Makers of equipment racks and outdoor cabinets need a swinghandle latch with a padlock hasp for their doors. Technicians open these doors in the rain, often with gloves on, and sometimes replace the latch while the equipment inside keeps running. The handle must lie close to the door when shut, so that nobody catches on it. It must lock with a common double-bit key and also take the site owner's padlock. The same latch should suit doors hinged on either side.

Nothing that fixes it to the door may drop into a live cabinet when it is removed. The cam and its bolt are fitted separately and may come loose. Water must not pass the door.

This is a mid-priced product: cost matters, but it must look and feel solid. The maker is a general hardware firm with machining, presswork, welding, moulding, casting and assembly. Outside suppliers cover extrusions, powder metal, investment castings, rubber, springs, fasteners, heat treatment and finishing.

| Target or limit | Value |
|---|---|
| Volume | 50,000 a year |
| Door | 0.9 to 3.2 mm thick; cutout 125 x 25 mm, or two 50 x 25 mm windows at the ends of that length |
| Room on the door, both faces | 175 x 45 mm |
| Height off the door | handle shut 25 mm; padlock eye 40 mm |
| Depth behind the door's outer face, cam fitted | 32 mm |
| Cam | 4 mm thick, 8.1 mm square hole, M6 bolt |
| Static load at the cam's tip, 45 mm from its axis | 250 N, no yielding |
| Cam travel | 90° ± 3° |
| Torque from 50 N at the handle's end | at least 3.5 N m |
| Rough use, one hand on the handle | 150 N |
| Key; padlock | double-bit, 5 mm pin; shackle up to 7 mm |
| Sealing | IP66 |
| Mass | 500 g |

---

**What the loads come to**

The 250 N at the cam's tip puts 250 × 45 = 11.3 N m of tilt on the shaft. I take the rough hand at 100 mm from the handle's hinge. That gives 15 N m against the lift stop. With the handle raised 45°, it gives 15 × cos 45° = 10.6 N m against the turning stops. Heights below count from the door's outer face.

**Getting hold of a handle that lies flat**

A finger pocket beside the handle is the simple answer. But a 24 mm bar, a 20 mm gloved finger and two 2 mm walls make 48 mm, and the limit is 45. A pocket beyond the tip could fit, but the hanging handle would drop back as soon as it was let go.

So a torsion spring throws the unlocked handle out to 45° and keeps it there. It has 5.5 coils of 1 mm stainless wire and gives about 110 N mm shut and 47 at the stop. The handle's weight should ask for about 32, an estimate still to be tested. At 45° the handle's underside is about 25 mm up at the edge of the pivot well, where the housing's crown is 18.3 mm high, so it can swing sideways.

The handle reaches 117.5 mm from its hinge, so 50 N at the end of the raised handle gives 50 × 0.1175 × cos 45° = 4.2 N m. It turns on a 4 mm cross pin, tight in the shaft's forked tongue and free in the handle's ears. While the handle is stored, the well's wall keeps the pin from sliding out.

**One bearing for the shaft**

A second bearing in the inner cover would spread the tilt. However, the cover moves 2.3 mm relative to the housing between the thinnest and thickest doors, and it would load the plastic. I put one bearing, 15 mm bore by 11.5 mm long, in a spigot of the housing that passes through the door. Its peak pressure is 6 × 11,250 / (15 × 11.5²) = 34 MPa, and the rough hand's 15 N m makes it up to 45.

The shaft is weakest in bending at the 12 mm neck with its M6 hole: 11,250 / 159 mm³ = 71 MPa, about a third of cast zinc's yield strength. A flange outside the bearing holds the shaft against the cam's inward pull. A circlip, shim ring and wave washer hold the shaft from behind and take up its end play.

**Stops for either hand**

Stops cast on the shaft would need a second shaft for the other hand. A separate 3.5 mm stop washer, the limiter, avoids that. Four unequal keys let it fit one way, or turned over for the other hand. Its two wings meet two stops in the well.

At 10.6 N m the keys bear 10,600 / (4 × 4 mm² × 8.6 mm) = 77 MPa if they share evenly, and the stops about 75. That leaves little margin for glass-filled nylon in sun and wet, so the housing is zinc and the limiter sintered stainless steel. Key play lets the shaft run 0.75° past each end, so the slot, and not the stop, lines up the stored handle.

**Key lock and padlock**

A slam latch would close without a key, but it needs a sliding bolt and another spring on the wet side. I choose a plain quarter-turn plug with a pawl. The pawl hooks 2.8 mm behind a ledge in the housing, and a 0.6 mm ramp on the ledge draws the handle home. The 15 N m becomes 15,000 / 54 = 278 N there. That bends the 2 mm pawl to at most 278 × 9.6 / 4.8 = 556 MPa across its square hole, too much for zinc and about half of what hardened C45 takes.

The hasp is a separate stainless lug, screwed in from behind where a thief can't reach. The closed handle's window passes over it and leaves the 8.2 mm hole clear by 5 mm.

**Let the rain in, stop it at the door**

Sealing the gap round a moving handle, a lock and a hasp would take three awkward seals. Instead, water may enter the housing. A closed cup behind the door holds it back, and it runs over a sill level with the cutout and out of a notch at the foot.

The main seal is an EPDM bead between cup and door, squeezed 0.7 mm of 3.6. A flat EPDM frame under the housing is squeezed 0.3 mm of 1.5. Hard lands and a lip then meet the door, so the squeeze doesn't depend on the screwdriver. O-rings of 1.5 mm cord seal the shaft, the spigot in the cup and each screw head, at 20 to 24% squeeze. The spigot is 21.5 mm across, so its ring measures 24.5 mm and passes the 25 mm cutout.

**Three screws for every door**

Plain screws would fall into the rack. Mine have a 3 mm waist that slides in a toothed nylon washer, inside a hollow tower of the cup. The full thread engages 5.6 mm on the thinnest door and on the thickest, and the waist slides 9.9 mm, so each screw should back out by itself. Ribs carry its pull, an estimated 700 N still to be tested, out to the cup's lip. With the gaskets squeezed, the cam stands 19.9 mm behind the door's outer face, 2.2 mm clear of the screw heads on the thickest door.

**Made 50,000 times a year**

- Housing, handle, shaft and plug are zinc die castings: the volume pays for the tools, and zinc fills 2 mm walls. They need draft and no undercuts. The ledge is therefore the rim of a through window, and the handle is hollow from behind. Bearing, lock bore, journals and pin holes are cut afterwards. Housing and handle are satin chromed, the shaft nickel plated, the plug painted black.
- Limiter and hasp are pressed and sintered, each from one outline. The hasp's screw hole is drilled and tapped later.
- The pawl is blanked from strip, hardened and coated. The spring is coiled.
- The cup is moulded in PA6-GF30 with most walls near 2.6 mm and no slides. It has a closed pocket 23 mm deep behind the lock.
- The cup gasket is compression moulded; the housing gasket is cut from self-adhesive sheet.

Pin, circlip, shim, wave washer, O-rings, retaining washers and all screws and bolts are bought.

**Putting it together**

1. Fit the O-ring to the plug, grease it and push it into the handle.
2. Lay the spring in the shaft's fork, set the handle over it, press in the pin and slide on the limiter.
3. Screw the hasp into the housing. Lay in the shaft's O-ring, grease the bearing and insert shaft and handle from the front.
4. From behind, add the cup's O-ring, wave washer, shim, circlip, pawl and pawl screw, then stick on the housing gasket.
5. Fit gasket, screw O-rings, screws and retaining washers to the cup.
6. At the door, the latch goes in from outside and the cup from inside. Cam and bolt come last.

**Check against the brief**

- Volume: met by the chosen processes. Cost: not costed.
- Door and cutout: met for size. The locating frames are 24.6 mm wide and 124.6 mm over both, and the screws reach their bosses throughout 0.9 to 3.2 mm; their hold is to be tested.
- Room on the door: met, 155.3 x 39.6 mm over both faces.
- Height: met with the key lock shut, handle 22 mm, eye 35.2 mm. Missed when the padlock alone holds the handle, 27.4 mm against 25.
- Depth: met, 28.3 mm to the cam bolt's head.
- Cam: met, with a 7.9 mm square and M6 thread.
- 250 N: met by calculation for the shaft, whose neck sees 71 MPa. The cam bolt sees about 250 × 51 / 6 = 2.1 kN, or 106 MPa, without its tightening load; its grade and torque must be set before release.
- Travel: met, about 0.75° beyond each end.
- Either hand: to be tested. The cam goes on its square pointing left or right, and from either side the same 90° turn stands it upright, clear of the frame. On one of the two doors it then points down toward the cup's pocket, which starts 46.6 mm below the shaft's axis. That leaves 46.6 - 45 = 1.6 mm at the middle of the cam's tip, but the corners of the usual cam must be tried. The handle swings to the same side on both doors, unless the limiter is turned over at assembly.
- Torque: met, about 4 N m.
- 150 N rough use: to be tested. Keys, stops and pawl work out, but the hollow handle needs a trial.
- Key and padlock: met, with a 5 mm pin, and an 8.2 mm hole for the 7 mm shackle.
- Opening with gloves: to be tested. If the handle sinks back, the spring must be stiffer.
- IP66: to be tested.
- Mass: met, 440 g.
- Fixing screws stay with the cup: to be tested. With a 12 mm waist, the thread would let go of its boss on the thinnest door with only about 0.1 mm of slide to spare; tolerances can use that up, and the thread would then work against the nylon teeth that keep the screw out of the live cabinet. So the waist is 13 mm long in the same length of screw, which gives 0.1 + 1 = 1.1 mm to spare but leaves only 6.6 - 1 = 5.6 mm of full thread. Before release, samples must come free on a 0.9 mm door, stay in the cup and not strip when tightened on a 3.2 mm one, where the thread grips nearest the wide mouth of the boss's tapered hole.

Some weak spots stay open. The latch doesn't snap shut: the user holds the handle down and turns the key back. The plug's journal is on the weather side and relies on grease; a weather trial must show how long that lasts. On the thickest door the middle of the spigot's O-ring sits only about 0.5 mm inside the straight part of its gland, so the spigot's shoulder and the gland's floor must move inward or the gland's lead-in get shorter. With the key lock open, a handle padlocked with a 7 mm shackle can still rise about 6.6 mm at the hasp. The spring then holds its tip 18.2 + 6.6 × 117.5 / 84.2 = 27.4 mm off the door, so the hasp's hole must come lower, by 2 mm for this shackle and more for thinner ones.

design.py (build123d, millimetres) builds the pieces and their assembly, and ends with product, the parts list, where each made piece names the folder of its shop programs. Its other words: bodies: what moves as one, the first standing still; joins: how the copies of a body hold; joints: a tree, each at 0 in the pose drawn; after: joints that move first; holds_by: the pair that keeps a setting, or hand, or load; flexible: thin and springy; stops: copies that meet at the end of a range; springs: their two ends; order: each copy with the way it comes from, and how far; show: about six seconds of the product at work; stands: false if it is held, hung or bolted down; mounted: what a wall, door or bench holds; part_of: the larger machine; yearly: how many are made in a year; spec: the ratings, loads, sizes and flows of such a product; turn: leaves its place by turning; tools: tool points with their payload.

FILE: design.py
"""Sealed swinghandle latch with a double-bit lock and a padlock hasp.

Pieces are drawn lying on the door: z = 0 is its outer face, +z points out of it, +y is up, and the shaft's axis is z.
"""
import math
from functools import cache

from build123d import *


WALL, DRAFT = 2, 1.5
DOOR = 1.5  # room left for the door, which may be 0.9 to 3.2 thick
CUTOUT_W, WINDOW_L, CUTOUT_L = 25, 50, 125  # usual swinghandle cutout: 125 x 25, or two windows of 50 x 25

# Housing
LENGTH, WIDTH, TOP = 152, 39.6, 34.5
BOTTOM = TOP - LENGTH
BASE, LIP, SIDE, CROWN = 1.5, 3.3, 11.2, 18.3  # heights of the back, the ends, the sides and the middle
END_L, END_KNEE = 20, 6  # the curve of each end
SLOT_W, SLOT_Z = 24.8, 12
WELL_D = 26.5
WELL_Z, BEARING_D, BEARING_Z = 2, 15, -11.5  # the greased bearing runs from its seal through the door and the cup
SEAL_D, SEAL_Z = 17.2, 0  # gland of the shaft's O-ring, which the limiter covers
SPIGOT_D, SHOULDER_D, SHOULDER_Z = 21.5, 23.2, -4.4  # the bearing's outside centres the cup, and carries its O-ring through the cutout
RECESS_D, RECESS_H = 19, 0.6  # for the wave washer; the rim round it takes a pull on the handle
FRAME_W, FRAME_L, FRAME_WALL, FRAME_Z = CUTOUT_W - 0.4, WINDOW_L - 0.4, 1.5, -2.4  # with room for the door's paint
FRAME_YS = (0, WINDOW_L - CUTOUT_L)
FRAME_GAP = 22  # in the upper frame's sides, for the cup's collar
SCREW_YS, PILOT_ZS, PILOT_D, BOSS_W = (20.5, -20.5, -95), (13.5, 10, 10), 3.9, 8.4
LEDGE_R, LEDGE_Z, LEDGE_T = 7.5, 2.2, 3  # the pawl's ledge, from the lock's axis
SOCKET_Z = 5.2
RIM_W, GASKET_W, GASKET_IN = 3, 2.4, 0.4  # the gasket lies wholly on the back's rim
LAND_W, LAND_Z = WIDTH - 2 * RIM_W + 0.2, 0.3  # lands locate the gasket, and meet the door when it is squeezed by 20%
DRAIN_W = 8

# Handle
HANDLE_W, HANDLE_Z, HANDLE_EDGE, HANDLE_TOP, TIP_TOP = 24, 12.3, 16.3, 22, 18.2
BACK_CHAMFER = 1  # kind to the hand at the edge, and a lead-in for the hasp at its window
HANDLE_PARTING = HANDLE_Z + BACK_CHAMFER
PIN_D, PIN_L, PIN_Z, EAR_R = 4, 24, 14, 4.4
PIN_HOLE_D, PIVOT_D = 4.1, PIN_D - 0.02  # the pin is free in the handle, tight in the shaft, and shut in by the well
LIFT, TURN, NOSE_Y = 45, 90, 8.6
LOCK_Y, HASP_Y = -63.5, -84.2
LOCK_D = 17.2
LOCK_BORE_D, LOCK_BOSS_D, LOCK_BOSS_Z = 10, 14, 2.3  # greased
HASP_WINDOW_W, HASP_WINDOW_L = 8.6, 17.4
INDEX_Y, INDEX_Z = -52, 19.6

# Lift spring: it throws the unlocked handle out to its stop, where it clears hasp and housing
WIRE_D, COIL_R, COILS, COIL_PITCH, LEG_L = 1, 3.25, 5.5, 1.05, 7.5
WIND_UP = LIFT + 33  # degrees from free, with the handle shut
LEG_OUT = COIL_R + WIRE_D / 2  # from the pin to the seat of each leg

# Shaft
TONGUE_W, TONGUE_R, SPRING_SLOT_W, CORE_D, CORE_Z = 15, 4, 7.4, 6.4, -1.5
FLANGE_D, FLANGE_Z, JOURNAL_D = 21.6, 7, BEARING_D - 0.08
KEY_R, KEY_Z = 9.2, WELL_Z + 0.2  # the keys that drive the limiter
KEYS = ((25, 40), (115, 40), (210, 30), (300, 30))  # start and width in degrees; the limiter fits one way, or turned over for the other hand
CLIP_GROOVE_D, CLIP_GROOVE_W = 14.3, 1.1  # DIN 471 for 15
SQUARE_AF, SHAFT_END, CAM_T = 7.9, -23.3, 4  # for the usual cam, 4 thick with a square hole of 8.1, and a grip of 19 or more
NECK_D, NECK_Z, NECK_ANGLE = 12, SHAFT_END + CAM_T - 0.3, 25  # the bolt clamps the cam against the neck's end
BOLT_D, BOLT_Z = 6, -31  # as shipped, without a cam, the bolt is only started
BOLT_L, BOLT_THREAD = 16, 17.5
CORD, RING_GROOVE_W = 1.5, 2  # O-rings of shaft, plug, cup and screws
WAVE_H, SHIM_D, SHIM_T, CLIP_T = 1, 21, 1, 1  # wave washer as fitted, shim ring, circlip
SHIM_Z = BEARING_Z - WAVE_H - SHIM_T
LIMITER_T, LIMITER_R, LIMITER_BORE_D, STOP_ANGLE, KEY_PLAY = 3.5, 13, 16, 30, 1.5
LIMITER_TOP = WELL_Z + LIMITER_T
STOCK = 0.25  # cast on, a side, where a face is cut

# Lock: turn-to-close; the handle is held shut while the key turns the pawl under the ledge
PLUG_D, PLUG_TOP, PLUG_SEAT = 16.6, 19.2, HANDLE_Z
KEY_PIN_D, KEY_BORE_D, KEY_SLOT_W, KEY_DEPTH = 5, 10, 3.2, 5  # for the 5 mm double-bit key
PLUG_NECK_D, LUG_H, LUG_ANGLE = 12, 2, 40
PLUG_JOURNAL_D, PLUG_GROOVE_D, PLUG_RING_Z = LOCK_BORE_D - 0.1, 7.6, 5.5
TAIL_AF, TAIL_Z = 6, 0.2
PAWL_HUB_R, PAWL_W, PAWL_R, PAWL_T = 6.7, 9, 10.3, 2
SCREW_D, SCREW_L, SCREW_THREAD = 4, 10, 11  # pawl screw

# Hasp
HASP_T, HASP_H, HASP_HOLE_D, HASP_HOLE_Z = 7.5, 13.5, 8.2, 28.4
HASP_SCREW_D, HASP_SCREW_L, HASP_PITCH, HASP_THREAD = 5, 12, 0.8, 10.5

# Cup; its heights count from the door's inner face
CUP_W, CUP_L, CUP_TOP, CUP_R = 37, 150.5, 37.8, 6.5
RIM_Z, CUP_BACK, POCKET_Z = -1.7, -5.6, -23
CUP_WALL = 2.6
CUP_FLOOR = CUP_BACK + CUP_WALL
CORNER_R, SEAT_R = CUP_WALL / 2, 0.4  # inside corners between walls, and in the seats of seals
LIP_Z = -0.7  # the inner lip meets the door when the gasket is squeezed by 20%, and stops the screws
GROOVE_IN, GROOVE_W, GROOVE_Z, INNER_LIP = 1, 2.8, -3.6, 1.2
POCKET_W, POCKET_TOP, POCKET_KNEE, POCKET_END, POCKET_SLOPE = 31.2, -49.2, -76.5, -88.5, 2.6
ARCH_R, ARCH_Y = 7, -53.7
SILL_Y = WINDOW_L / 2 - CUTOUT_L - 0.3  # level with the cutout's lower edge, so that water runs back out
CUP_RING_D, GLAND_D, GLAND_Z = 21, SPIGOT_D + 2.3, -6.6  # the gland is long enough for every door
COLLAR_Z = GLAND_Z - WALL
RIB_T, RIB_H, RIB_Y = 2.6, 7, 6  # each screw sits on a hollow tower, whose ribs carry its pull out to the lips
PAD_Z, MOUNT_HOLE_D = CUP_BACK - RIB_H, 5.2
TOWER_FLOOR = PAD_Z + CUP_WALL
MOUNT_D, MOUNT_L, MOUNT_HEAD_D = 4.2, 22, 11  # mounting screws, seated with 0.8 N m over their forming torque
WAIST_D, WAIST_L = 3, 13  # the waist slides in a retaining washer, and lets the thread back out of the housing into the tower
RETAINER_D, RETAINER_BORE_D, RETAINER_T = 7, WAIST_D - 0.1, 0.5
MOUNT_RING_D, MOUNT_GLAND_H = 5, 0.8 * CORD  # an O-ring under each head, which seats on the pad round it


def block(width, y0, y1, radius, z0, z1, draft=DRAFT, mode=Mode.ADD):
    """A round-cornered block of that size at z0, which narrows toward z1."""
    with BuildSketch(Plane((0, (y0 + y1) / 2, z0), x_dir=(1, 0, 0), z_dir=(0, 0, z1 - z0))) as outline:
        RectangleRounded(width, abs(y1 - y0), radius)
    return extrude(outline.sketch, abs(z1 - z0), taper=draft, mode=mode)


def post(d, z0, z1, y=0, draft=DRAFT, mode=Mode.ADD):
    """A round post of diameter d at z0, which narrows toward z1."""
    height, on_foot = abs(z1 - z0), (Align.CENTER, Align.CENTER, Align.MIN)
    with Locations(Plane((0, y, z0), x_dir=(1, 0, 0), z_dir=(0, 0, z1 - z0))):
        if draft:
            Cone(d / 2, d / 2 - height * math.tan(math.radians(draft)), height, align=on_foot, mode=mode)
        else:
            Cylinder(d / 2, height, align=on_foot, mode=mode)


def sector(inner, outer, start, angle):
    with BuildSketch() as piece:
        with BuildLine():
            a, b = CenterArc((0, 0), inner, start, angle), CenterArc((0, 0), outer, start, angle)
            Line(a @ 0, b @ 0)
            Line(a @ 1, b @ 1)
        make_face()
    return piece.sketch


def lowest(edge):
    return min((edge @ t).Z for t in (0, 0.5, 1))


def eye(radius, root_z):
    """Side view of a lug round the pivot pin, widening to its root."""
    root = radius + abs(root_z - PIN_Z) * math.tan(math.radians(DRAFT))
    with BuildSketch(Plane.YZ) as side:
        with BuildLine():
            over = ThreePointArc((-radius, PIN_Z), (0, PIN_Z + math.copysign(radius, PIN_Z - root_z)), (radius, PIN_Z))
            Polyline(over @ 1, (root, root_z), (-root, root_z), over @ 0)
        make_face()
    return side.sketch


def arch(inset):
    """All that lies under the housing's front: arched across, and sweeping down to a straight lip at each end."""
    half = WIDTH / 2 + 1
    side = CROWN - (CROWN - SIDE) * (2 * half / WIDTH) ** 2
    full = lambda y: [(-half, y, side - inset), (0, y, 2 * CROWN - side - inset), (half, y, side - inset)]
    lip = lambda y: [(x, y, LIP - 0.2 - inset) for x in (-half, 0, half)]
    top, bottom = TOP + 0.1 - inset / 2, BOTTOM - 0.1 + inset / 2
    with BuildPart() as body:
        for rows in ([lip(top), full(top - END_KNEE), full(top - END_L)], [full(top - END_L), full(bottom + END_L)],
                     [full(bottom + END_L), full(bottom + END_KNEE), lip(bottom)]):
            extrude(Face.make_bezier_surface(rows), 2 * CROWN, dir=(0, 0, -1))
    return body.part


def ledge_ramp(mode=Mode.PRIVATE):
    """What is taken from under the ledge's edge: the pawl rides in on it and draws the handle home."""
    edge = LOCK_Y + LEDGE_R
    return block(2 * PAWL_W, edge - 1.3, edge + 1.3, 1.2, LEDGE_Z, LEDGE_Z + 0.6, 60, mode)


@cache
def housing_casting():
    inner_w = FRAME_W - 2 * FRAME_WALL
    ceiling = SLOT_Z - WALL
    lock_top, lock_end = FRAME_YS[1] + FRAME_L / 2, HASP_Y + HASP_H / 2 + WALL + 0.4
    with BuildPart() as ribs:  # all that stands in the hollow back
        for y in FRAME_YS:  # the frames that locate it in the door's cutout
            block(FRAME_W, y - FRAME_L / 2, y + FRAME_L / 2, 1.5, 0, FRAME_Z, 1)
            block(FRAME_W, y - FRAME_L / 2, y + FRAME_L / 2, 1.5, 0, CROWN, -1)
            for land in (y + SCREW_YS[0], y + SCREW_YS[1]):
                block(LAND_W, land - 1.2, land + 1.2, 0.3, BASE, LAND_Z, 3)
                block(WIDTH, land - 1.2, land + 1.2, 0.3, BASE, CROWN, -1)
            block(inner_w, y - FRAME_L / 2 + FRAME_WALL, y + FRAME_L / 2 - FRAME_WALL, 1, FRAME_Z, CROWN, 1, Mode.SUBTRACT)
        block(WIDTH, -FRAME_GAP / 2, FRAME_GAP / 2, 1, FRAME_Z, LAND_Z, 3, Mode.SUBTRACT)  # room for the cup's collar
        block(inner_w - 2, SCREW_YS[2], SCREW_YS[2] - 8, 1, FRAME_Z, BASE + 2, 2, Mode.SUBTRACT)  # lets water out of the lower frame
        block(WALL, TOP - RIM_W + 0.1, FRAME_L / 2 - 1, 0.3, LAND_Z, CROWN, -1)  # land at the top
        post(WELL_D + 2 * WALL, LAND_Z, CROWN, draft=-DRAFT)
        block(WIDTH, -6, 6, 1, LIMITER_TOP, CROWN, -DRAFT)  # ties the well to the sides
        post(SHOULDER_D, LAND_Z, SHOULDER_Z, draft=1)
        post(SPIGOT_D, SHOULDER_Z, BEARING_Z - RECESS_H, draft=1)
        post(RECESS_D, BEARING_Z, BEARING_Z - RECESS_H, draft=-3, mode=Mode.SUBTRACT)
        for y in SCREW_YS:  # screw bosses
            block(BOSS_W, y - BOSS_W / 2, y + BOSS_W / 2, 0.5, FRAME_Z, CROWN, -1)
        block(BOSS_W - 1, SCREW_YS[1], SCREW_YS[0], 0.5, LAND_Z, CROWN, -1)  # ties the well to its two bosses
        block(inner_w + 1, lock_top - 0.5, lock_end - WALL, 1, LEDGE_Z, CROWN, -1)  # round the lock
        block(HASP_T + 2 * WALL, lock_end, SCREW_YS[2], 2, LEDGE_Z, CROWN, -DRAFT)  # round the hasp
    with BuildPart() as hollow:
        block(WIDTH - 2 * RIM_W, BOTTOM + RIM_W, TOP - RIM_W, 2.5, BASE, ceiling, DRAFT)
        block(WIDTH - 2 * RIM_W - 2, 5, TOP - RIM_W - 1, 2, ceiling, CROWN, 2)
        add(arch(WALL), mode=Mode.INTERSECT)
        add(ribs.part, mode=Mode.SUBTRACT)
        fillet(hollow.faces().filter_by(lambda f: abs(f.center().Z - ceiling) < 0.01 and f.area > 140 and f.center().Y > SCREW_YS[2]).edges(), 0.4)
    with BuildPart() as housing:
        block(WIDTH, BOTTOM, TOP, 1.5, BASE, CROWN + 1)
        add(arch(0), mode=Mode.INTERSECT)
        fillet(housing.edges().filter_by(lambda e: lowest(e) > BASE + 1 and (abs(e.center().X) > WIDTH / 2 - 2 or e.center().Z < LIP + 1)), 0.6)
        post(WELL_D, WELL_Z, CROWN + 1, draft=-DRAFT, mode=Mode.SUBTRACT)
        fillet(housing.edges().filter_by(lambda e: abs(e.center().Z - WELL_Z) < 0.01 and e.geom_type == GeomType.CIRCLE), 0.3)
        for middle in (90, 270):  # the limiter's stops
            stop = sector(FLANGE_D / 2 + 0.2, WELL_D / 2 + 1, middle - STOP_ANGLE / 2, STOP_ANGLE)
            extrude(Pos(0, 0, WELL_Z) * Rot(180, 0, 0) * stop, LIMITER_T, dir=(0, 0, 1), taper=0.6)
        block(SLOT_W, BOTTOM, 0, 1, SLOT_Z, CROWN + 1, -2, Mode.SUBTRACT)
        fillet(housing.edges().filter_by(lambda e: lowest(e) > SLOT_Z + 0.5 and abs(e.center().X) > 1), 0.4)
        add(hollow.part, mode=Mode.SUBTRACT)
        add(split(ribs.part, Plane.XY.offset(BASE), Keep.BOTTOM, mode=Mode.PRIVATE))
        block(DRAIN_W, BOTTOM - 1, BOTTOM + RIM_W + 1, 0.5, BASE, BASE + 1, 10, Mode.SUBTRACT)  # drain, outside the door
        block(HASP_WINDOW_W + 3 * WALL, HASP_Y + HASP_H / 2 + 1, HASP_Y - HASP_H / 2 - WALL, 1, SLOT_Z, HANDLE_Z, 10)  # the handle's rest
        block(inner_w - 0.2, LOCK_Y + LEDGE_R, lock_end, 2, LEDGE_Z, CROWN, -3, Mode.SUBTRACT)  # lock window
        block(inner_w - 0.2 + 2 * LEDGE_T * math.tan(math.radians(3)), lock_top - WALL, LOCK_Y, 2, LEDGE_Z + LEDGE_T, CROWN, -3, Mode.SUBTRACT)  # leaves the ledge
        ledge_ramp(Mode.SUBTRACT)
        block(HASP_T + 0.2, HASP_Y - HASP_H / 2 - 0.1, HASP_Y + HASP_H / 2 + 0.1, 0.4, SOCKET_Z, CROWN, -DRAFT, Mode.SUBTRACT)  # hasp socket
        post(HASP_SCREW_D + 0.7, SOCKET_Z, LEDGE_Z, HASP_Y, 2, Mode.SUBTRACT)
        for y, z in zip(SCREW_YS, PILOT_ZS):
            post(PILOT_D, FRAME_Z, z, y, 1, Mode.SUBTRACT)
        post(BEARING_D - 2 * STOCK, SEAL_Z, BEARING_Z, draft=1.5, mode=Mode.SUBTRACT)
        post(SEAL_D, SEAL_Z, WELL_Z, draft=-DRAFT, mode=Mode.SUBTRACT)
    return housing.part


def make_housing():
    with BuildPart() as housing:
        add(housing_casting())
        post(BEARING_D, SEAL_Z, BEARING_Z, draft=0, mode=Mode.SUBTRACT)
    return housing.part


def handle_body(inset):
    """The handle's outside, or with an inset its hollow: a domed nose, and a crown that flattens toward the round tip."""
    half = HANDLE_W / 2

    def section(y, top):
        radius = (half**2 + (top - HANDLE_EDGE) ** 2) / (2 * (top - HANDLE_EDGE))
        reach = half + 0.5 - inset
        drop = top - radius + math.sqrt((radius - inset) ** 2 - reach**2)
        with BuildSketch(Plane.XZ.offset(-y)) as shape:
            with BuildLine():
                ThreePointArc((-reach, drop), (0, top - inset), (reach, drop))
                Polyline((reach, drop), (reach, 0), (-reach, 0), (-reach, drop))
            make_face()
        return shape.sketch.face()

    root, tip = section(0, HANDLE_TOP), section(BOTTOM - 1, TIP_TOP)
    with BuildPart() as crown:
        loft([root, tip])
        revolve(split(root, Plane.YZ, mode=Mode.PRIVATE), Axis.Z, 180)
    with BuildPart() as body:
        with BuildSketch(Plane.XY.offset(HANDLE_Z)):
            with Locations((0, (BOTTOM + half) / 2)):
                SlotOverall(half - BOTTOM - 2 * inset, HANDLE_W - 2 * inset, rotation=90)
        extrude(amount=HANDLE_TOP - HANDLE_Z + 1, taper=2.5)
        add(crown.part, mode=Mode.INTERSECT)
        fillet(body.edges().filter_by(lambda e: lowest(e) > HANDLE_Z + 1 and e.bounding_box().max.Z < TIP_TOP + 0.5 - inset), 0.5)
        if not inset:
            split(bisect_by=Plane.XY.offset(HANDLE_PARTING))
            extrude(body.faces().sort_by(Axis.Z)[0], BACK_CHAMFER, taper=45)
    return body.part


def nose_relief():
    """What is cut from under the nose: at full lift it lands on the shaft's flange, and clears the tongue's root."""
    with BuildPart() as relief:
        block(HANDLE_W + 2, -15, 15, 1, FLANGE_Z, FLANGE_Z - 10, 0)
        block(TONGUE_W + 1, 0, TONGUE_R + 0.5, 0.3, FLANGE_Z, PIN_Z - EAR_R - 0.5)
    return Pos(0, 0, PIN_Z) * Rot(LIFT, 0, 0) * Pos(0, 0, -PIN_Z) * relief.part


@cache
def handle_casting():
    gap = TONGUE_W / 2 + 0.25
    recess_z = PLUG_SEAT - LUG_H - 0.3
    window = (HASP_Y - HASP_WINDOW_L / 2, HASP_Y + HASP_WINDOW_L / 2)
    with BuildPart() as ears:  # and the cheeks that run from them to the lock
        extrude(eye(EAR_R, HANDLE_TOP), HANDLE_W / 2, both=True)
        post(HANDLE_W - 0.6, HANDLE_TOP, PIN_Z - EAR_R - 1, draft=0, mode=Mode.INTERSECT)
        block(HANDLE_W - WALL - 0.6, LOCK_Y, 0, 1, HANDLE_Z, HANDLE_TOP, 0)
        block(2 * gap, LOCK_Y - 1, 10, 1, PIN_Z - EAR_R, HANDLE_TOP + 1, DRAFT, Mode.SUBTRACT)
    with BuildPart() as hollow:
        add(handle_body(WALL))
        extrude(eye(TONGUE_R + 0.3, HANDLE_Z), gap + 0.3, both=True)  # room for the shaft's tongue
        add(ears.part, mode=Mode.SUBTRACT)
        block(SPRING_SLOT_W + 1, -LEG_L, WALL - LEG_L, 0.5, PIN_Z + LEG_OUT, HANDLE_TOP, -3, Mode.SUBTRACT)  # the spring's seat
        block(HANDLE_W, NOSE_Y, HANDLE_W, 1, HANDLE_Z, HANDLE_TOP, -DRAFT, Mode.SUBTRACT)  # the nose is thicker, as it stops the lift
        post(LOCK_D + 2 * WALL - 0.3, HANDLE_Z, HANDLE_TOP, LOCK_Y, -DRAFT, Mode.SUBTRACT)
        block(HASP_WINDOW_W + 2 * WALL, window[0] - WALL, LOCK_Y, 2, HANDLE_Z, HANDLE_TOP, -DRAFT, Mode.SUBTRACT)
    with BuildPart() as handle:
        add(handle_body(0))
        add(hollow.part, mode=Mode.SUBTRACT)
        add(split(ears.part, Plane.XY.offset(HANDLE_PARTING), Keep.BOTTOM, mode=Mode.PRIVATE))
        add(nose_relief(), mode=Mode.SUBTRACT)
        post(LOCK_D + 2 * WALL - 0.3, HANDLE_Z, recess_z - WALL, LOCK_Y)
        post(LOCK_BOSS_D, recess_z - WALL, LOCK_BOSS_Z, LOCK_Y)
        post(LOCK_D, PLUG_SEAT, HANDLE_TOP, LOCK_Y, -DRAFT, Mode.SUBTRACT)
        post(PLUG_NECK_D + 0.5, PLUG_SEAT, recess_z, LOCK_Y, 2, Mode.SUBTRACT)
        way = sector(LOCK_BORE_D / 2, LOCK_D / 2, 90 - TURN - LUG_ANGLE / 2, TURN + LUG_ANGLE)  # for the plug's lug
        extrude(Pos(0, LOCK_Y, PLUG_SEAT) * way, PLUG_SEAT - recess_z, dir=(0, 0, -1), taper=2, mode=Mode.SUBTRACT)
        post(LOCK_BORE_D - 2 * STOCK, recess_z, LOCK_BOSS_Z, LOCK_Y, DRAFT, Mode.SUBTRACT)
        post(LOCK_BORE_D + 0.8, recess_z, recess_z - 1.4, LOCK_Y, 30, Mode.SUBTRACT)  # lead-in for the O-ring
        block(HASP_WINDOW_W, *window, 0.4, HANDLE_PARTING, HANDLE_TOP, -DRAFT, Mode.SUBTRACT)
        block(HASP_WINDOW_W, *window, 0.4, HANDLE_PARTING, HANDLE_Z, -45, Mode.SUBTRACT)
        with BuildSketch(Plane((0, INDEX_Y, INDEX_Z))):  # sunk index: the key slot points at it when locked
            with Locations((0, 2)):
                SlotOverall(5.6, 4.2, rotation=90)
                SlotOverall(3.6, 2.2, rotation=90, mode=Mode.SUBTRACT)
            RectangleRounded(5.6, 3.8, 0.3)
        extrude(amount=2, mode=Mode.SUBTRACT)
    return handle.part

def make_handle():
    with BuildPart() as handle:
        add(handle_casting())
        post(LOCK_BORE_D, PLUG_SEAT, LOCK_BOSS_Z, LOCK_Y, 0, Mode.SUBTRACT)
        with Locations((0, 0, PIN_Z)):
            Cylinder(PIN_HOLE_D / 2, 2 * HANDLE_W, rotation=(0, 90, 0), mode=Mode.SUBTRACT)
    return handle.part


def groove(d, z0, z1):
    with BuildSketch(Plane.XY.offset(z0)) as ring:
        Circle(FLANGE_D / 2)
        Circle(d / 2, mode=Mode.SUBTRACT)
    extrude(ring.sketch, z1 - z0, mode=Mode.SUBTRACT)

def shaft_casting():
    top, deck = PIN_Z + TONGUE_R + 1, PIN_Z - LEG_OUT
    with BuildPart() as tongue:  # forked round the spring, which stands on its deck
        extrude(eye(TONGUE_R, FLANGE_Z), TONGUE_W, both=True)
        block(2 * TONGUE_W, -LEG_L, 0, 1, FLANGE_Z, deck)
        block(TONGUE_W, -LEG_L, LEG_L, 1, FLANGE_Z, top, 1, Mode.INTERSECT)
        block(SPRING_SLOT_W, -TONGUE_R - 0.6, LEG_L, 0.4, deck - 0.6, top, -1, Mode.SUBTRACT)
    with BuildPart() as shaft:
        post(JOURNAL_D + 2 * STOCK, NECK_Z, LIMITER_TOP, draft=-0.5)
        post(NECK_D, NECK_Z, FLANGE_Z, draft=-NECK_ANGLE, mode=Mode.INTERSECT)
        block(SQUARE_AF, -SQUARE_AF / 2, SQUARE_AF / 2, 0.5, NECK_Z, SHAFT_END, 0.5)
        for start, width in KEYS:
            key = Pos(0, 0, LIMITER_TOP) * sector(JOURNAL_D / 2, KEY_R, start, width)
            extrude(key, LIMITER_TOP - KEY_Z + STOCK, dir=(0, 0, -1), taper=0.6)
        post(FLANGE_D, LIMITER_TOP, FLANGE_Z)
        add(tongue.part)
        post(CORE_D, deck, CORE_Z, mode=Mode.SUBTRACT)  # cored
    return shaft.part


def make_shaft():
    with BuildPart() as shaft:
        add(shaft_casting())
        groove(JOURNAL_D, NECK_Z, KEY_Z)
        groove(CLIP_GROOVE_D, SHIM_Z - CLIP_T, SHIM_Z - CLIP_T + CLIP_GROOVE_W)
        post(BOLT_D, SHAFT_END, SHAFT_END + BOLT_THREAD, draft=0, mode=Mode.SUBTRACT)
        post(BOLT_D - 1, SHAFT_END, SHAFT_END + BOLT_THREAD + 2, draft=0, mode=Mode.SUBTRACT)
        with Locations((0, 0, PIN_Z)):
            Cylinder(PIVOT_D / 2, 2 * TONGUE_W, rotation=(0, 90, 0), mode=Mode.SUBTRACT)
    return shaft.part


def make_lift_spring():
    """Wound about z, as it sits with the handle shut: both legs point toward -y."""
    with BuildPart() as spring:
        with BuildLine() as wire:
            coil = Helix(COIL_PITCH, COILS * COIL_PITCH, COIL_R)
            first = Line(coil @ 0 - (0, LEG_L), coil @ 0)
            Line(coil @ 1, coil @ 1 - (0, LEG_L))
        with BuildSketch(Plane(first @ 0, z_dir=first % 0)):
            Circle(WIRE_D / 2)
        sweep(path=wire.wire())
    return spring.part


def tail_outline(play):
    """The plug's square tail; two cut corners let the pawl on one way only."""
    with BuildSketch() as tail:
        Rectangle(TAIL_AF + play, TAIL_AF + play)
        chamfer(tail.vertices().group_by(Axis.Y)[0], 1.2)
        fillet(tail.vertices(), 0.5)
    return tail.sketch


def plug_body(stock):
    """The lock plug without groove and hole; with stock, as it is cast."""
    neck_z = PLUG_SEAT - LUG_H
    with BuildPart() as plug:
        post(PLUG_D, PLUG_SEAT, PLUG_TOP, draft=1)
        chamfer(plug.edges().group_by(Axis.Z)[-1], 0.3)
        post(KEY_BORE_D, PLUG_TOP, PLUG_TOP - KEY_DEPTH, draft=2.5, mode=Mode.SUBTRACT)
        block(KEY_SLOT_W, -PLUG_D, PLUG_D, 1, PLUG_TOP, PLUG_TOP - KEY_DEPTH, 2.5, Mode.SUBTRACT)
        post(KEY_PIN_D, PLUG_TOP - KEY_DEPTH, PLUG_TOP)
        post(PLUG_NECK_D, PLUG_SEAT, neck_z)
        lug = sector(PLUG_JOURNAL_D / 2 + 0.5, PLUG_D / 2 - 0.1, 90 - LUG_ANGLE / 2, LUG_ANGLE)
        extrude(Pos(0, 0, PLUG_SEAT) * lug, LUG_H, dir=(0, 0, -1), taper=2)
        post(PLUG_JOURNAL_D + 2 * stock, PAWL_T, neck_z, draft=-1 if stock else 0)
        if not stock:
            chamfer(plug.edges().group_by(Axis.Z)[0], 0.3)
        extrude(Pos(0, 0, TAIL_Z) * tail_outline(0), PAWL_T - TAIL_Z, dir=(0, 0, 1))
    return plug.part


def make_lock_plug():
    with BuildPart() as plug:
        add(plug_body(0))
        groove(PLUG_GROOVE_D, PLUG_RING_Z - RING_GROOVE_W / 2, PLUG_RING_Z + RING_GROOVE_W / 2)
        post(SCREW_D, TAIL_Z, TAIL_Z + SCREW_THREAD, draft=0, mode=Mode.SUBTRACT)
        post(SCREW_D - 0.7, TAIL_Z, TAIL_Z + SCREW_THREAD + 1.2, draft=0, mode=Mode.SUBTRACT)
    return plug.part


def make_pawl():
    with BuildPart() as pawl:
        with BuildSketch() as flat:
            Rectangle(PAWL_W, PAWL_R + 1, align=(Align.CENTER, Align.MIN))
            Circle(PAWL_R, mode=Mode.INTERSECT)
            Circle(PAWL_HUB_R)
            fillet(flat.vertices().filter_by(lambda v: v.Y > 1 and abs(v.X) > 1), 1.5)
            add(tail_outline(0.2), mode=Mode.SUBTRACT)
        extrude(amount=PAWL_T)
    return pawl.part


def make_limiter():
    """Its play on the keys lets the shaft run a little past each end, so that the slot, not the stop, lines up the stored handle."""
    wing = 180 - TURN - STOP_ANGLE
    with BuildPart() as limiter:
        with BuildSketch() as flat:
            Circle(FLANGE_D / 2)
            for middle in (90, 270):
                add(sector(FLANGE_D / 2 - 1, LIMITER_R, middle + STOP_ANGLE / 2, wing))
            fillet(flat.vertices().filter_by(lambda v: abs(v.Y) > 1), 0.3)
            Circle(LIMITER_BORE_D / 2, mode=Mode.SUBTRACT)
            for start, width in KEYS:
                add(sector(JOURNAL_D / 2, KEY_R + 0.1, start - KEY_PLAY / 2, width + KEY_PLAY), mode=Mode.SUBTRACT)
        extrude(amount=LIMITER_T)
    return limiter.part


def hasp_outline():
    """Drawn flat, as it is pressed: the foot at x = 0, the eye toward +x."""
    reach = HASP_HOLE_Z - SOCKET_Z
    with BuildSketch() as flat:
        Rectangle(reach, HASP_H, align=(Align.MIN, Align.CENTER))
        fillet(flat.vertices().group_by(Axis.X)[0], 0.8)
        with Locations((reach, 0)):
            Circle(HASP_H / 2)
            Circle(HASP_HOLE_D / 2, mode=Mode.SUBTRACT)
    return flat.sketch


def hasp_compact():
    edge, land = 0.2, 0.15  # the edge's chamfer ends in a flat for the punches
    with BuildPart() as hasp:
        extrude(offset(hasp_outline(), -land, mode=Mode.PRIVATE), HASP_T / 2, both=True)
        chamfer(hasp.edges().group_by(Axis.Z)[0] + hasp.edges().group_by(Axis.Z)[-1], edge)
        extrude(hasp_outline(), HASP_T / 2 - edge, both=True)
    return hasp.part


def make_hasp():
    with BuildPart() as hasp:
        add(hasp_compact())
        with Locations(Plane.YZ.reverse()):
            Hole(HASP_SCREW_D / 2, HASP_THREAD)
            Hole((HASP_SCREW_D - HASP_PITCH) / 2, HASP_THREAD + 2)
    return hasp.part


def make_housing_gasket():  # 40 Shore A, self-adhesive, drawn unsqueezed
    with BuildPart() as gasket:
        for inset, radius, mode in ((GASKET_IN, 2.7 + GASKET_W, Mode.ADD), (GASKET_IN + GASKET_W, 2.7, Mode.SUBTRACT)):
            block(WIDTH - 2 * inset, BOTTOM + inset, TOP - inset, radius, 0, BASE, 0, mode)
        block(DRAIN_W, BOTTOM - 1, BOTTOM + RIM_W + 1, 0.5, 0, BASE, 0, Mode.SUBTRACT)  # open at the drain
    return gasket.part


def cup_outline(inset, z0, z1, draft, mode=Mode.ADD):
    return block(CUP_W - 2 * inset, CUP_TOP - inset, CUP_TOP - CUP_L + inset, CUP_R - inset, z0, z1, draft, mode)


def pocket(inset, z0):
    """The cup's deep pocket: square shoulders with an arch between them, and a sloping V below."""
    z1 = POCKET_Z + inset
    with BuildPart() as body:
        for z in (z0, z1):
            share = (z - POCKET_Z) / (CUP_BACK - POCKET_Z)
            grow, drop = 0.25 * share - inset, POCKET_SLOPE * share
            half, knee = POCKET_W / 2 + grow, POCKET_KNEE - drop + 0.45 * inset
            with BuildSketch(Plane.XY.offset(z)) as shape:
                Polygon((half, POCKET_TOP + grow), (-half, POCKET_TOP + grow), (-half, knee), (0, POCKET_END - drop + 1.3 * inset), (half, knee), align=None)
                fillet(shape.vertices().sort_by(Axis.Y)[0], 8 - inset)
                fillet(shape.vertices().filter_by(lambda v: abs(v.X) > half - 0.1), 1 if inset else 3)
                with Locations((0, ARCH_Y)):
                    Circle(ARCH_R + grow)
                fillet(shape.vertices().filter_by(lambda v: abs(v.X) < ARCH_R + 1 and v.Y > ARCH_Y), 2 + inset)
        loft(ruled=True)
        fillet(body.edges().group_by(Axis.Z)[0], CORNER_R / 2 if inset else 1.5)
    return body.part


def round_floor(piece, z, radius):
    """Rounds the corners of a floor at that height."""
    fillet(piece.edges().filter_by(lambda e: abs(e.center().Z - z) < 0.01), radius)


def cup_ribs():
    """A tower for each screw between two cross ribs, and a spine; the lowest tower leans on the pocket instead of an upper rib."""
    with BuildPart() as ribs:
        for y in SCREW_YS:
            block(2 * RIB_Y + RIB_T, y - RIB_Y, max(y + RIB_Y, POCKET_KNEE), 0.5, CUP_BACK, PAD_Z, 1)
        for y in [y - RIB_Y for y in SCREW_YS] + [y + RIB_Y for y in SCREW_YS[:2]]:
            block(CUP_W, y - RIB_T / 2, y + RIB_T / 2, 0.5, CUP_BACK, PAD_Z, 1)
        block(RIB_T, SCREW_YS[1] - RIB_Y, ARCH_Y, 0.5, CUP_BACK, PAD_Z, 1)
        with BuildSketch(Plane.XZ.shift_origin((0, 0, CUP_BACK))):
            Trapezoid(CUP_W - 4, RIB_H, 45, rotation=180, align=(Align.CENTER, Align.MIN))
        extrude(amount=CUP_L, both=True, mode=Mode.INTERSECT)
        fillet(ribs.edges().filter_by(lambda e: e.is_interior), 1.5)
    return ribs.part


def make_cup():
    lip, foot = GROOVE_IN + GROOVE_W, CUP_TOP - CUP_L
    room = RIB_Y - RIB_T / 2
    with BuildPart() as cup:
        cup_outline(0, RIM_Z, CUP_BACK, DRAFT)
        fillet(cup.edges().group_by(Axis.Z)[0], 1.2)
        add(pocket(0, CUP_BACK))
        post(GLAND_D + 2 * WALL, CUP_BACK, COLLAR_Z, draft=3)
        add(cup_ribs())
        back = cup.faces().filter_by(lambda f: abs(f.center().Z - CUP_BACK) < 0.01).sort_by(SortBy.AREA)[-1]
        fillet([*cup.edges(Select.NEW), *(edge for root in back.inner_wires() for edge in root.edges())], CORNER_R)
        cup_outline(GROOVE_IN, RIM_Z, GROOVE_Z, 2, Mode.SUBTRACT)
        cup_outline(lip, GROOVE_Z, LIP_Z, 1)
        round_floor(cup, GROOVE_Z, SEAT_R)
        block(CUP_W - 2 * (lip + INNER_LIP), SILL_Y, CUP_TOP - lip - INNER_LIP, 1.5, CUP_FLOOR, LIP_Z, -2, Mode.SUBTRACT)
        post(GLAND_D + 2 * WALL - 0.4, CUP_FLOOR, RIM_Z)
        round_floor(cup, CUP_FLOOR, CORNER_R)
        block(CUP_W - 2 * (lip + WALL), foot + lip + WALL, SCREW_YS[2] - RIB_Y - RIB_T / 2 - CORNER_R - 0.3, 1.4, CUP_BACK, LIP_Z - CUP_WALL, 2, Mode.SUBTRACT)  # cores the sill
        round_floor(cup, LIP_Z - CUP_WALL, CORNER_R)
        for y in SCREW_YS:  # the lowest tower opens into the pocket
            block(2 * room, y - room, max(y + room, POCKET_KNEE), 1.5, LIP_Z, TOWER_FLOOR, 1, Mode.SUBTRACT)
            post(MOUNT_RING_D + 2 * CORD, PAD_Z, PAD_Z + MOUNT_GLAND_H, y, 1, Mode.SUBTRACT)
        round_floor(cup, TOWER_FLOOR, CORNER_R)
        round_floor(cup, PAD_Z + MOUNT_GLAND_H, SEAT_R)
        for y in SCREW_YS:
            post(MOUNT_HOLE_D, TOWER_FLOOR, PAD_Z, y, 1, Mode.SUBTRACT)
        add(pocket(CUP_WALL, LIP_Z), mode=Mode.SUBTRACT)
        post(GLAND_D, RIM_Z, GLAND_Z, draft=0.5, mode=Mode.SUBTRACT)
        round_floor(cup, GLAND_Z, SEAT_R)
        post(GLAND_D + 0.8, RIM_Z, RIM_Z - 1, draft=30, mode=Mode.SUBTRACT)  # lead-in for the O-ring
        post(SPIGOT_D + 0.3, GLAND_Z, COLLAR_Z, draft=1, mode=Mode.SUBTRACT)
    return cup.part


def make_cup_gasket():
    """A thin foot that is pinched in the cup's groove, and a bead with room to bulge; 40 Shore A, drawn unsqueezed."""
    foot, root, tip = 0.8, 1.8, 1.3
    with BuildPart() as gasket:
        with BuildSketch(Plane((0, CUP_TOP - CUP_L / 2, 0))) as track:
            RectangleRounded(CUP_W - 2 * GROOVE_IN - GROOVE_W, CUP_L - 2 * GROOVE_IN - GROOVE_W, CUP_R - GROOVE_IN - GROOVE_W / 2)
        path = track.sketch.wire()
        with BuildSketch(Plane(path @ 0, x_dir=(path % 0).cross(Vector(0, 0, -1)), z_dir=path % 0)) as shape:
            Polygon((-root / 2, GROOVE_Z + foot), (root / 2, GROOVE_Z + foot), (tip / 2, 0), (-tip / 2, 0), align=None)
            fillet(shape.vertices().group_by(Axis.Y)[-1], 0.5)
            with Locations((0, GROOVE_Z)):
                Rectangle(GROOVE_W + 0.3, foot, align=(Align.CENTER, Align.MIN))
            fillet(shape.vertices().group_by(Axis.Y)[0], SEAT_R)
        sweep(shape.sketch, path)
    return gasket.part


def make_cam_bolt():
    """Bought: slotted hexagon washer head with a serrated underside."""
    with BuildPart() as bolt:
        post(12, 0, 1.2, draft=0)
        with BuildSketch(Plane.XY.offset(1.2)):
            RegularPolygon(5, 6, major_radius=False, rotation=30)
        extrude(amount=3.2)
        with Locations((0, 0, 4.4)):
            Box(14, 1.8, 4.4, mode=Mode.SUBTRACT)
        with PolarLocations(5.2, 24):
            Box(2.4, 0.6, 0.6, rotation=(45, 0, 0), mode=Mode.SUBTRACT)
        post(BOLT_D, 0, -BOLT_L, draft=0)
        chamfer(bolt.edges().group_by(Axis.Z)[0], 0.6)
    return bolt.part


def make_screw(d, length, head_d, head_h, point):
    """Bought: pan or wafer head with a cross recess."""
    with BuildPart() as screw:
        post(head_d, 0, head_h, draft=0)
        fillet(screw.edges().group_by(Axis.Z)[-1], 1.6)
        for w, l in ((1, 4.2), (4.2, 1)):
            block(w, -l / 2, l / 2, 0.3, head_h, head_h - 2, 0, Mode.SUBTRACT)
        post(d, 0, point - length, draft=0)
        post(d, point - length, -length, draft=27)
    return screw.part


def make_mounting_screw():
    """Bought: captive, with its shank waisted between head and thread."""
    with BuildPart() as screw:
        add(make_screw(MOUNT_D, MOUNT_L, MOUNT_HEAD_D, 2.6, 3.4))
        groove(WAIST_D, -WAIST_L, 0)
    return screw.part


def make_retaining_washer():
    """Bought: its six teeth bend over the screw's thread, close behind it, and grip the waist lightly."""
    with BuildPart() as washer:
        post(RETAINER_D, 0, RETAINER_T, draft=0)
        Hole(RETAINER_BORE_D / 2)
        with PolarLocations(0, 3):
            Box(MOUNT_D + 1, 0.4, 2 * RETAINER_T, mode=Mode.SUBTRACT)
    return washer.part


def make_shim_ring():
    """Bought: DIN 988."""
    with BuildPart() as shim:
        post(SHIM_D, 0, SHIM_T, draft=0)
        Hole(BEARING_D / 2)
    return shim.part


def make_o_ring(bore, cord):
    with BuildPart() as ring:
        Torus((bore + cord) / 2, cord / 2)
    return ring.part


def make_pivot_pin():
    """Bought: parallel pin ISO 2338."""
    with BuildPart() as pin:
        post(PIN_D, 0, PIN_L, draft=0)
        chamfer(pin.edges().filter_by(GeomType.CIRCLE), 0.4)
    return pin.part


def make_wave_washer():
    """Bought: three waves, at its working height."""
    wave, turns = (WAVE_H - 0.25) / 2, [math.radians(a) for a in range(0, 360, 10)]
    edges = [Edge.make_spline([(d / 2 * math.cos(a), d / 2 * math.sin(a), wave + wave * math.cos(3 * a)) for a in turns], periodic=True) for d in (15.3, 18.6)]
    with BuildPart() as washer:
        extrude(Face.make_surface_from_curves(*edges), 0.25, dir=(0, 0, 1))
    return washer.part


def make_circlip():
    """Bought: DIN 471 for a shaft of 15."""
    inner = CLIP_GROOVE_D / 2
    with BuildPart() as clip:
        with BuildSketch():
            with Locations((0, 0.44)):
                Circle(inner + 1.76)
            add(sector(inner, inner + 3.6, 238, 64))
            Circle(inner, mode=Mode.SUBTRACT)
            Rectangle(3.3, 2 * inner, align=(Align.CENTER, Align.MAX), mode=Mode.SUBTRACT)
            with PolarLocations(inner + 1.9, 2, 248, 88):
                Circle(0.85, mode=Mode.SUBTRACT)
        extrude(amount=CLIP_T)
    return clip.part


def at(x, y, z):
    """A point of the pieces' drawing in the upright product."""
    return [x, -z, y - BOTTOM]


OUT, IN = [0, -1, 0], [0, 1, 0]
SCREW_Z = PAD_Z - DOOR
SCREWS, SCREW_RINGS, RETAINERS = ([f"{name}-{i}" for i in (1, 2, 3)] for name in ("Mounting screw", "Screw O-ring", "Retaining washer"))
COIL_X = COILS * COIL_PITCH / 2

product = {
    "name": "Sealed swinghandle latch with padlock hasp",
    "yearly": 50000,
    "pieces": {
        "Housing": {"folder": "housing", "material": "zinc", "finish": "satin chrome"},
        "Handle": {"folder": "handle", "material": "zinc", "finish": "satin chrome"},
        "Shaft": {"folder": "shaft", "material": "zinc", "finish": "nickel"},
        "Lock plug": {"folder": "lock_plug", "material": "zinc", "finish": "black paint"},
        "Pawl": {"folder": "pawl", "material": "steel C45", "finish": "zinc steel"},
        "Limiter": {"folder": "limiter", "material": "sintered stainless steel", "finish": "stainless steel"},
        "Lift spring": {"folder": "lift_spring", "material": "stainless spring steel 301", "finish": "stainless steel", "flexible": True},
        "Hasp": {"folder": "hasp", "material": "sintered stainless steel", "finish": "stainless steel"},
        "Cup": {"folder": "cup", "material": "PA6-GF30", "finish": "black plastic"},
        "Cup gasket": {"folder": "cup_gasket", "material": "rubber EPDM", "finish": "black rubber"},
        "Housing gasket": {"folder": "housing_gasket", "material": "rubber EPDM", "finish": "black rubber"},
        "Pivot pin": {"bought": "ISO2338 4x24", "material": "stainless steel 303", "finish": "blackened steel"},
        "Wave washer": {"bought": "wave spring washer for bearing 626, 18.6 x 15.3 x 0.25, 25 N, stainless", "material": "stainless spring steel 301", "finish": "stainless steel", "grams": 0.17, "flexible": True},
        "Shim ring": {"bought": "shim ring 15 x 21 x 1, stainless, DIN 988", "material": "stainless steel 304", "finish": "stainless steel", "grams": 1.3},
        "Circlip": {"bought": "shaft circlip DIN 471 15 x 1, groove 14.3 x 1.1, stainless", "material": "stainless steel 420", "finish": "stainless steel", "grams": 0.7, "flexible": True},
        "Shaft O-ring": {"bought": "ORING 15x1.5", "material": "rubber NBR"},
        "Cup O-ring": {"bought": "ORING 21x1.5", "material": "rubber NBR"},
        "Plug O-ring": {"bought": "ORING 7.5x1.5", "material": "rubber NBR"},
        "Pawl screw, thread lock": {"bought": "ISO7045 M4x10"},
        "Hasp screw, thread lock": {"bought": "ISO7045 M5x12"},
        "Mounting screw": {"bought": "captive wafer head tapping screw 4.2 x 22, waist 3 x 13, head 11, cross recess, zinc plated", "material": "steel", "finish": "zinc steel", "grams": 3,
                           "threads": [{"male": True, "d": MOUNT_D, "pitch": -1.4, "from": [0, 0, -WAIST_L], "to": [0, 0, -MOUNT_L]}]},
        "Retaining washer": {"bought": "toothed push-on retaining washer 2.9 x 7 x 0.5, nylon", "material": "PA6", "finish": "black plastic", "grams": 0.02, "flexible": True},
        "Screw O-ring": {"bought": "ORING 5x1.5", "material": "rubber NBR"},
        "Cam bolt": {"bought": "slotted hexagon washer head bolt M6 x 16, serrated, zinc plated", "material": "steel", "finish": "zinc steel", "grams": 6,
                     "threads": [{"male": True, "d": BOLT_D, "pitch": 1, "from": [0, 0, 0], "to": [0, 0, -BOLT_L]}]},
    },
    "bodies": {
        "frame": ["Housing-1"],
        "shaft": ["Shaft-1", "Pivot pin-1", "Lift spring-1", "Limiter-1", "Shim ring-1", "Circlip-1", "Cam bolt-1"],
        "handle": ["Handle-1"],
        "plug": ["Lock plug-1", "Plug O-ring-1", "Pawl-1", "Pawl screw, thread lock-1"],
    },
    "joins": [["Pivot pin-1", "Shaft-1", "press"], ["Housing gasket-1", "Housing-1", "glue"], ["Cup gasket-1", "Cup-1", "press"],
              *([washer, screw, "clamp"] for washer, screw in zip(RETAINERS, SCREWS))],
    "joints": [
        {"name": "turn", "type": "hinge", "on": "frame", "moves": "shaft", "at": at(0, 0, BEARING_Z / 2), "axis": OUT, "range": [0, TURN],
         "after": {"lock": TURN, "lift": LIFT}, "holds_by": ["Wave washer-1", "Shim ring-1"]},
        {"name": "lift", "type": "hinge", "on": "shaft", "moves": "handle", "at": at(0, 0, PIN_Z), "axis": [-1, 0, 0], "range": [0, LIFT],
         "after": {"lock": TURN}},
        {"name": "lock", "type": "hinge", "on": "handle", "moves": "plug", "at": at(0, LOCK_Y, PLUG_RING_Z), "axis": IN, "range": [0, TURN],
         "holds_by": ["Plug O-ring-1", "Handle-1"]},
    ],
    "stops": [
        *({"joint": "turn", "at": end, "between": ["Limiter-1", "Housing-1"]} for end in (0, TURN)),
        {"joint": "lift", "at": 0, "between": ["Handle-1", "Housing-1"]},
        {"joint": "lift", "at": LIFT, "between": ["Handle-1", "Shaft-1"]},
        *({"joint": "lock", "at": end, "between": ["Lock plug-1", "Handle-1"]} for end in (0, TURN)),
    ],
    "springs": [{"copy": "Lift spring-1", "from": ["shaft", at(-COIL_X, -LEG_L, PIN_Z - COIL_R)], "to": ["handle", at(COIL_X, -LEG_L, PIN_Z + COIL_R)]}],

    "order": [
        {"group": "plug", "steps": [{"put": ["Lock plug-1"]}, {"put": ["Plug O-ring-1"], "from": IN, "travel": 15}]},
        {"group": "lock", "steps": [{"put": ["Handle-1"]}, {"put": ["@plug"], "from": OUT, "travel": 30}]},
        {"group": "handle", "steps": [{"put": ["Shaft-1"]}, {"put": ["Lift spring-1"], "from": OUT, "travel": 15}, {"put": ["@lock"], "from": OUT, "travel": 20},
                                      {"put": ["Pivot pin-1"], "from": [-1, 0, 0], "travel": 30}, {"put": ["Limiter-1"], "from": IN, "travel": 35}]},
        {"group": "cup", "steps": [{"put": ["Cup-1"]}, {"put": ["Cup gasket-1"], "from": OUT, "travel": 10}, {"put": SCREW_RINGS, "from": IN, "travel": 25},
                                   {"put": SCREWS, "from": IN, "travel": 40}, {"put": RETAINERS, "from": OUT, "travel": 25}]},
        {"put": ["Housing-1"]},
        {"put": ["Hasp-1"], "from": OUT, "travel": 25},
        {"put": ["Hasp screw, thread lock-1"], "from": IN, "travel": 25},
        {"put": ["Shaft O-ring-1"], "from": OUT, "travel": 25},
        {"put": ["@handle"], "from": OUT, "travel": 65},
        *({"put": [f"{name}-1"], "from": IN, "travel": 35} for name in ("Cup O-ring", "Wave washer", "Shim ring", "Circlip", "Pawl", "Pawl screw, thread lock", "Housing gasket")),
        {"put": ["@cup"], "from": IN, "travel": 35},
        {"put": ["Cam bolt-1"], "from": IN, "travel": 20},
    ],
    "show": [{"move": {"lock": TURN}, "seconds": 0.8}, {"move": {"lift": LIFT}, "seconds": 1}, {"move": {"turn": TURN}, "seconds": 1.4},
             {"move": {"turn": 0}, "seconds": 1.2}, {"move": {"lift": 0}, "seconds": 0.9}, {"move": {"lock": 0}, "seconds": 0.7}],
    "stands": False,
    # The door lies between the two gaskets, and the screws squeeze each by 20% until the lands and the cup's lip meet it.
    "mounted": ["Housing gasket-1", "Cup-1"],  # the screws draw the cup's lips onto the door's inner face; no door is drawn
    "part_of": "cabinet door",
    "spec": {
        "ip": 66, "watts": 0, "grams": 440, "use": "cabinet door, outdoor",  # sealed when it is screwed to a door
        "mates": [["Shaft-1", "M6"]],
        "swap": {"pull": OUT, "grip": "Handle-1", "tools": True, "undo": ["Cam bolt-1", *SCREWS]},  # the cup comes off inward first, and keeps its three screws
        "loads": [{"on": "Shaft-1", "newtons": 250, "way": IN, "at": at(45, 0, NECK_Z - CAM_T / 2)},  # the rating, at the cam's tip
                  {"joint": "turn", "newton_metres": 10.6}, {"joint": "lift", "newton_metres": 15}],  # 150 N on the handle, 100 from the pin
    },
}

if __name__ == "__main__":
    door = Pos(0, 0, -BOTTOM) * Rot(90, 0, 0)
    behind = Rot(180, 0, 0)
    mounting_screw, screw_ring, retainer = make_mounting_screw(), make_o_ring(MOUNT_RING_D, CORD), make_retaining_washer()
    assembly = Compound(children=[
        door * make_housing(),  # Housing-1
        door * make_handle(),  # Handle-1
        door * make_shaft(),  # Shaft-1
        door * Pos(-PIN_L / 2, 0, PIN_Z) * Rot(0, 90, 0) * make_pivot_pin(),  # Pivot pin-1
        door * Pos(-COIL_X, 0, PIN_Z) * Rot(0, 90, 0) * make_lift_spring(),  # Lift spring-1
        door * Pos(0, 0, WELL_Z) * make_limiter(),  # Limiter-1
        door * Pos(0, 0, (SEAL_Z + WELL_Z) / 2) * make_o_ring(BEARING_D, CORD),  # Shaft O-ring-1
        door * Pos(0, 0, SHOULDER_Z - CORD / 2) * make_o_ring(CUP_RING_D, CORD),  # Cup O-ring-1
        door * Pos(0, 0, BEARING_Z - WAVE_H) * make_wave_washer(),  # Wave washer-1
        door * Pos(0, 0, SHIM_Z) * make_shim_ring(),  # Shim ring-1
        door * Pos(0, 0, SHIM_Z - CLIP_T) * make_circlip(),  # Circlip-1
        door * Pos(0, 0, BOLT_Z) * behind * make_cam_bolt(),  # Cam bolt-1
        door * Pos(0, LOCK_Y, 0) * make_lock_plug(),  # Lock plug-1
        door * Pos(0, LOCK_Y, PLUG_RING_Z) * make_o_ring(7.5, CORD),  # Plug O-ring-1
        door * Pos(0, LOCK_Y, 0) * make_pawl(),  # Pawl-1
        door * Pos(0, LOCK_Y, 0) * behind * make_screw(SCREW_D, SCREW_L, 8, 3.1, 0.5),  # Pawl screw, thread lock-1
        door * Pos(0, HASP_Y, SOCKET_Z) * Rot(0, -90, 0) * make_hasp(),  # Hasp-1
        door * Pos(0, HASP_Y, LEDGE_Z) * behind * make_screw(HASP_SCREW_D, HASP_SCREW_L, 9.5, 3.7, 0.6),  # Hasp screw, thread lock-1
        door * make_housing_gasket(),  # Housing gasket-1
        door * Pos(0, 0, -DOOR) * make_cup(),  # Cup-1
        door * Pos(0, 0, -DOOR) * make_cup_gasket(),  # Cup gasket-1
        *[door * Pos(0, y, SCREW_Z + MOUNT_GLAND_H / 2) * screw_ring for y in SCREW_YS],  # Screw O-ring
        *[door * Pos(0, y, SCREW_Z) * behind * mounting_screw for y in SCREW_YS],  # Mounting screw
        *[door * Pos(0, y, TOWER_FLOOR - DOOR) * retainer for y in SCREW_YS],  # Retaining washer
    ])
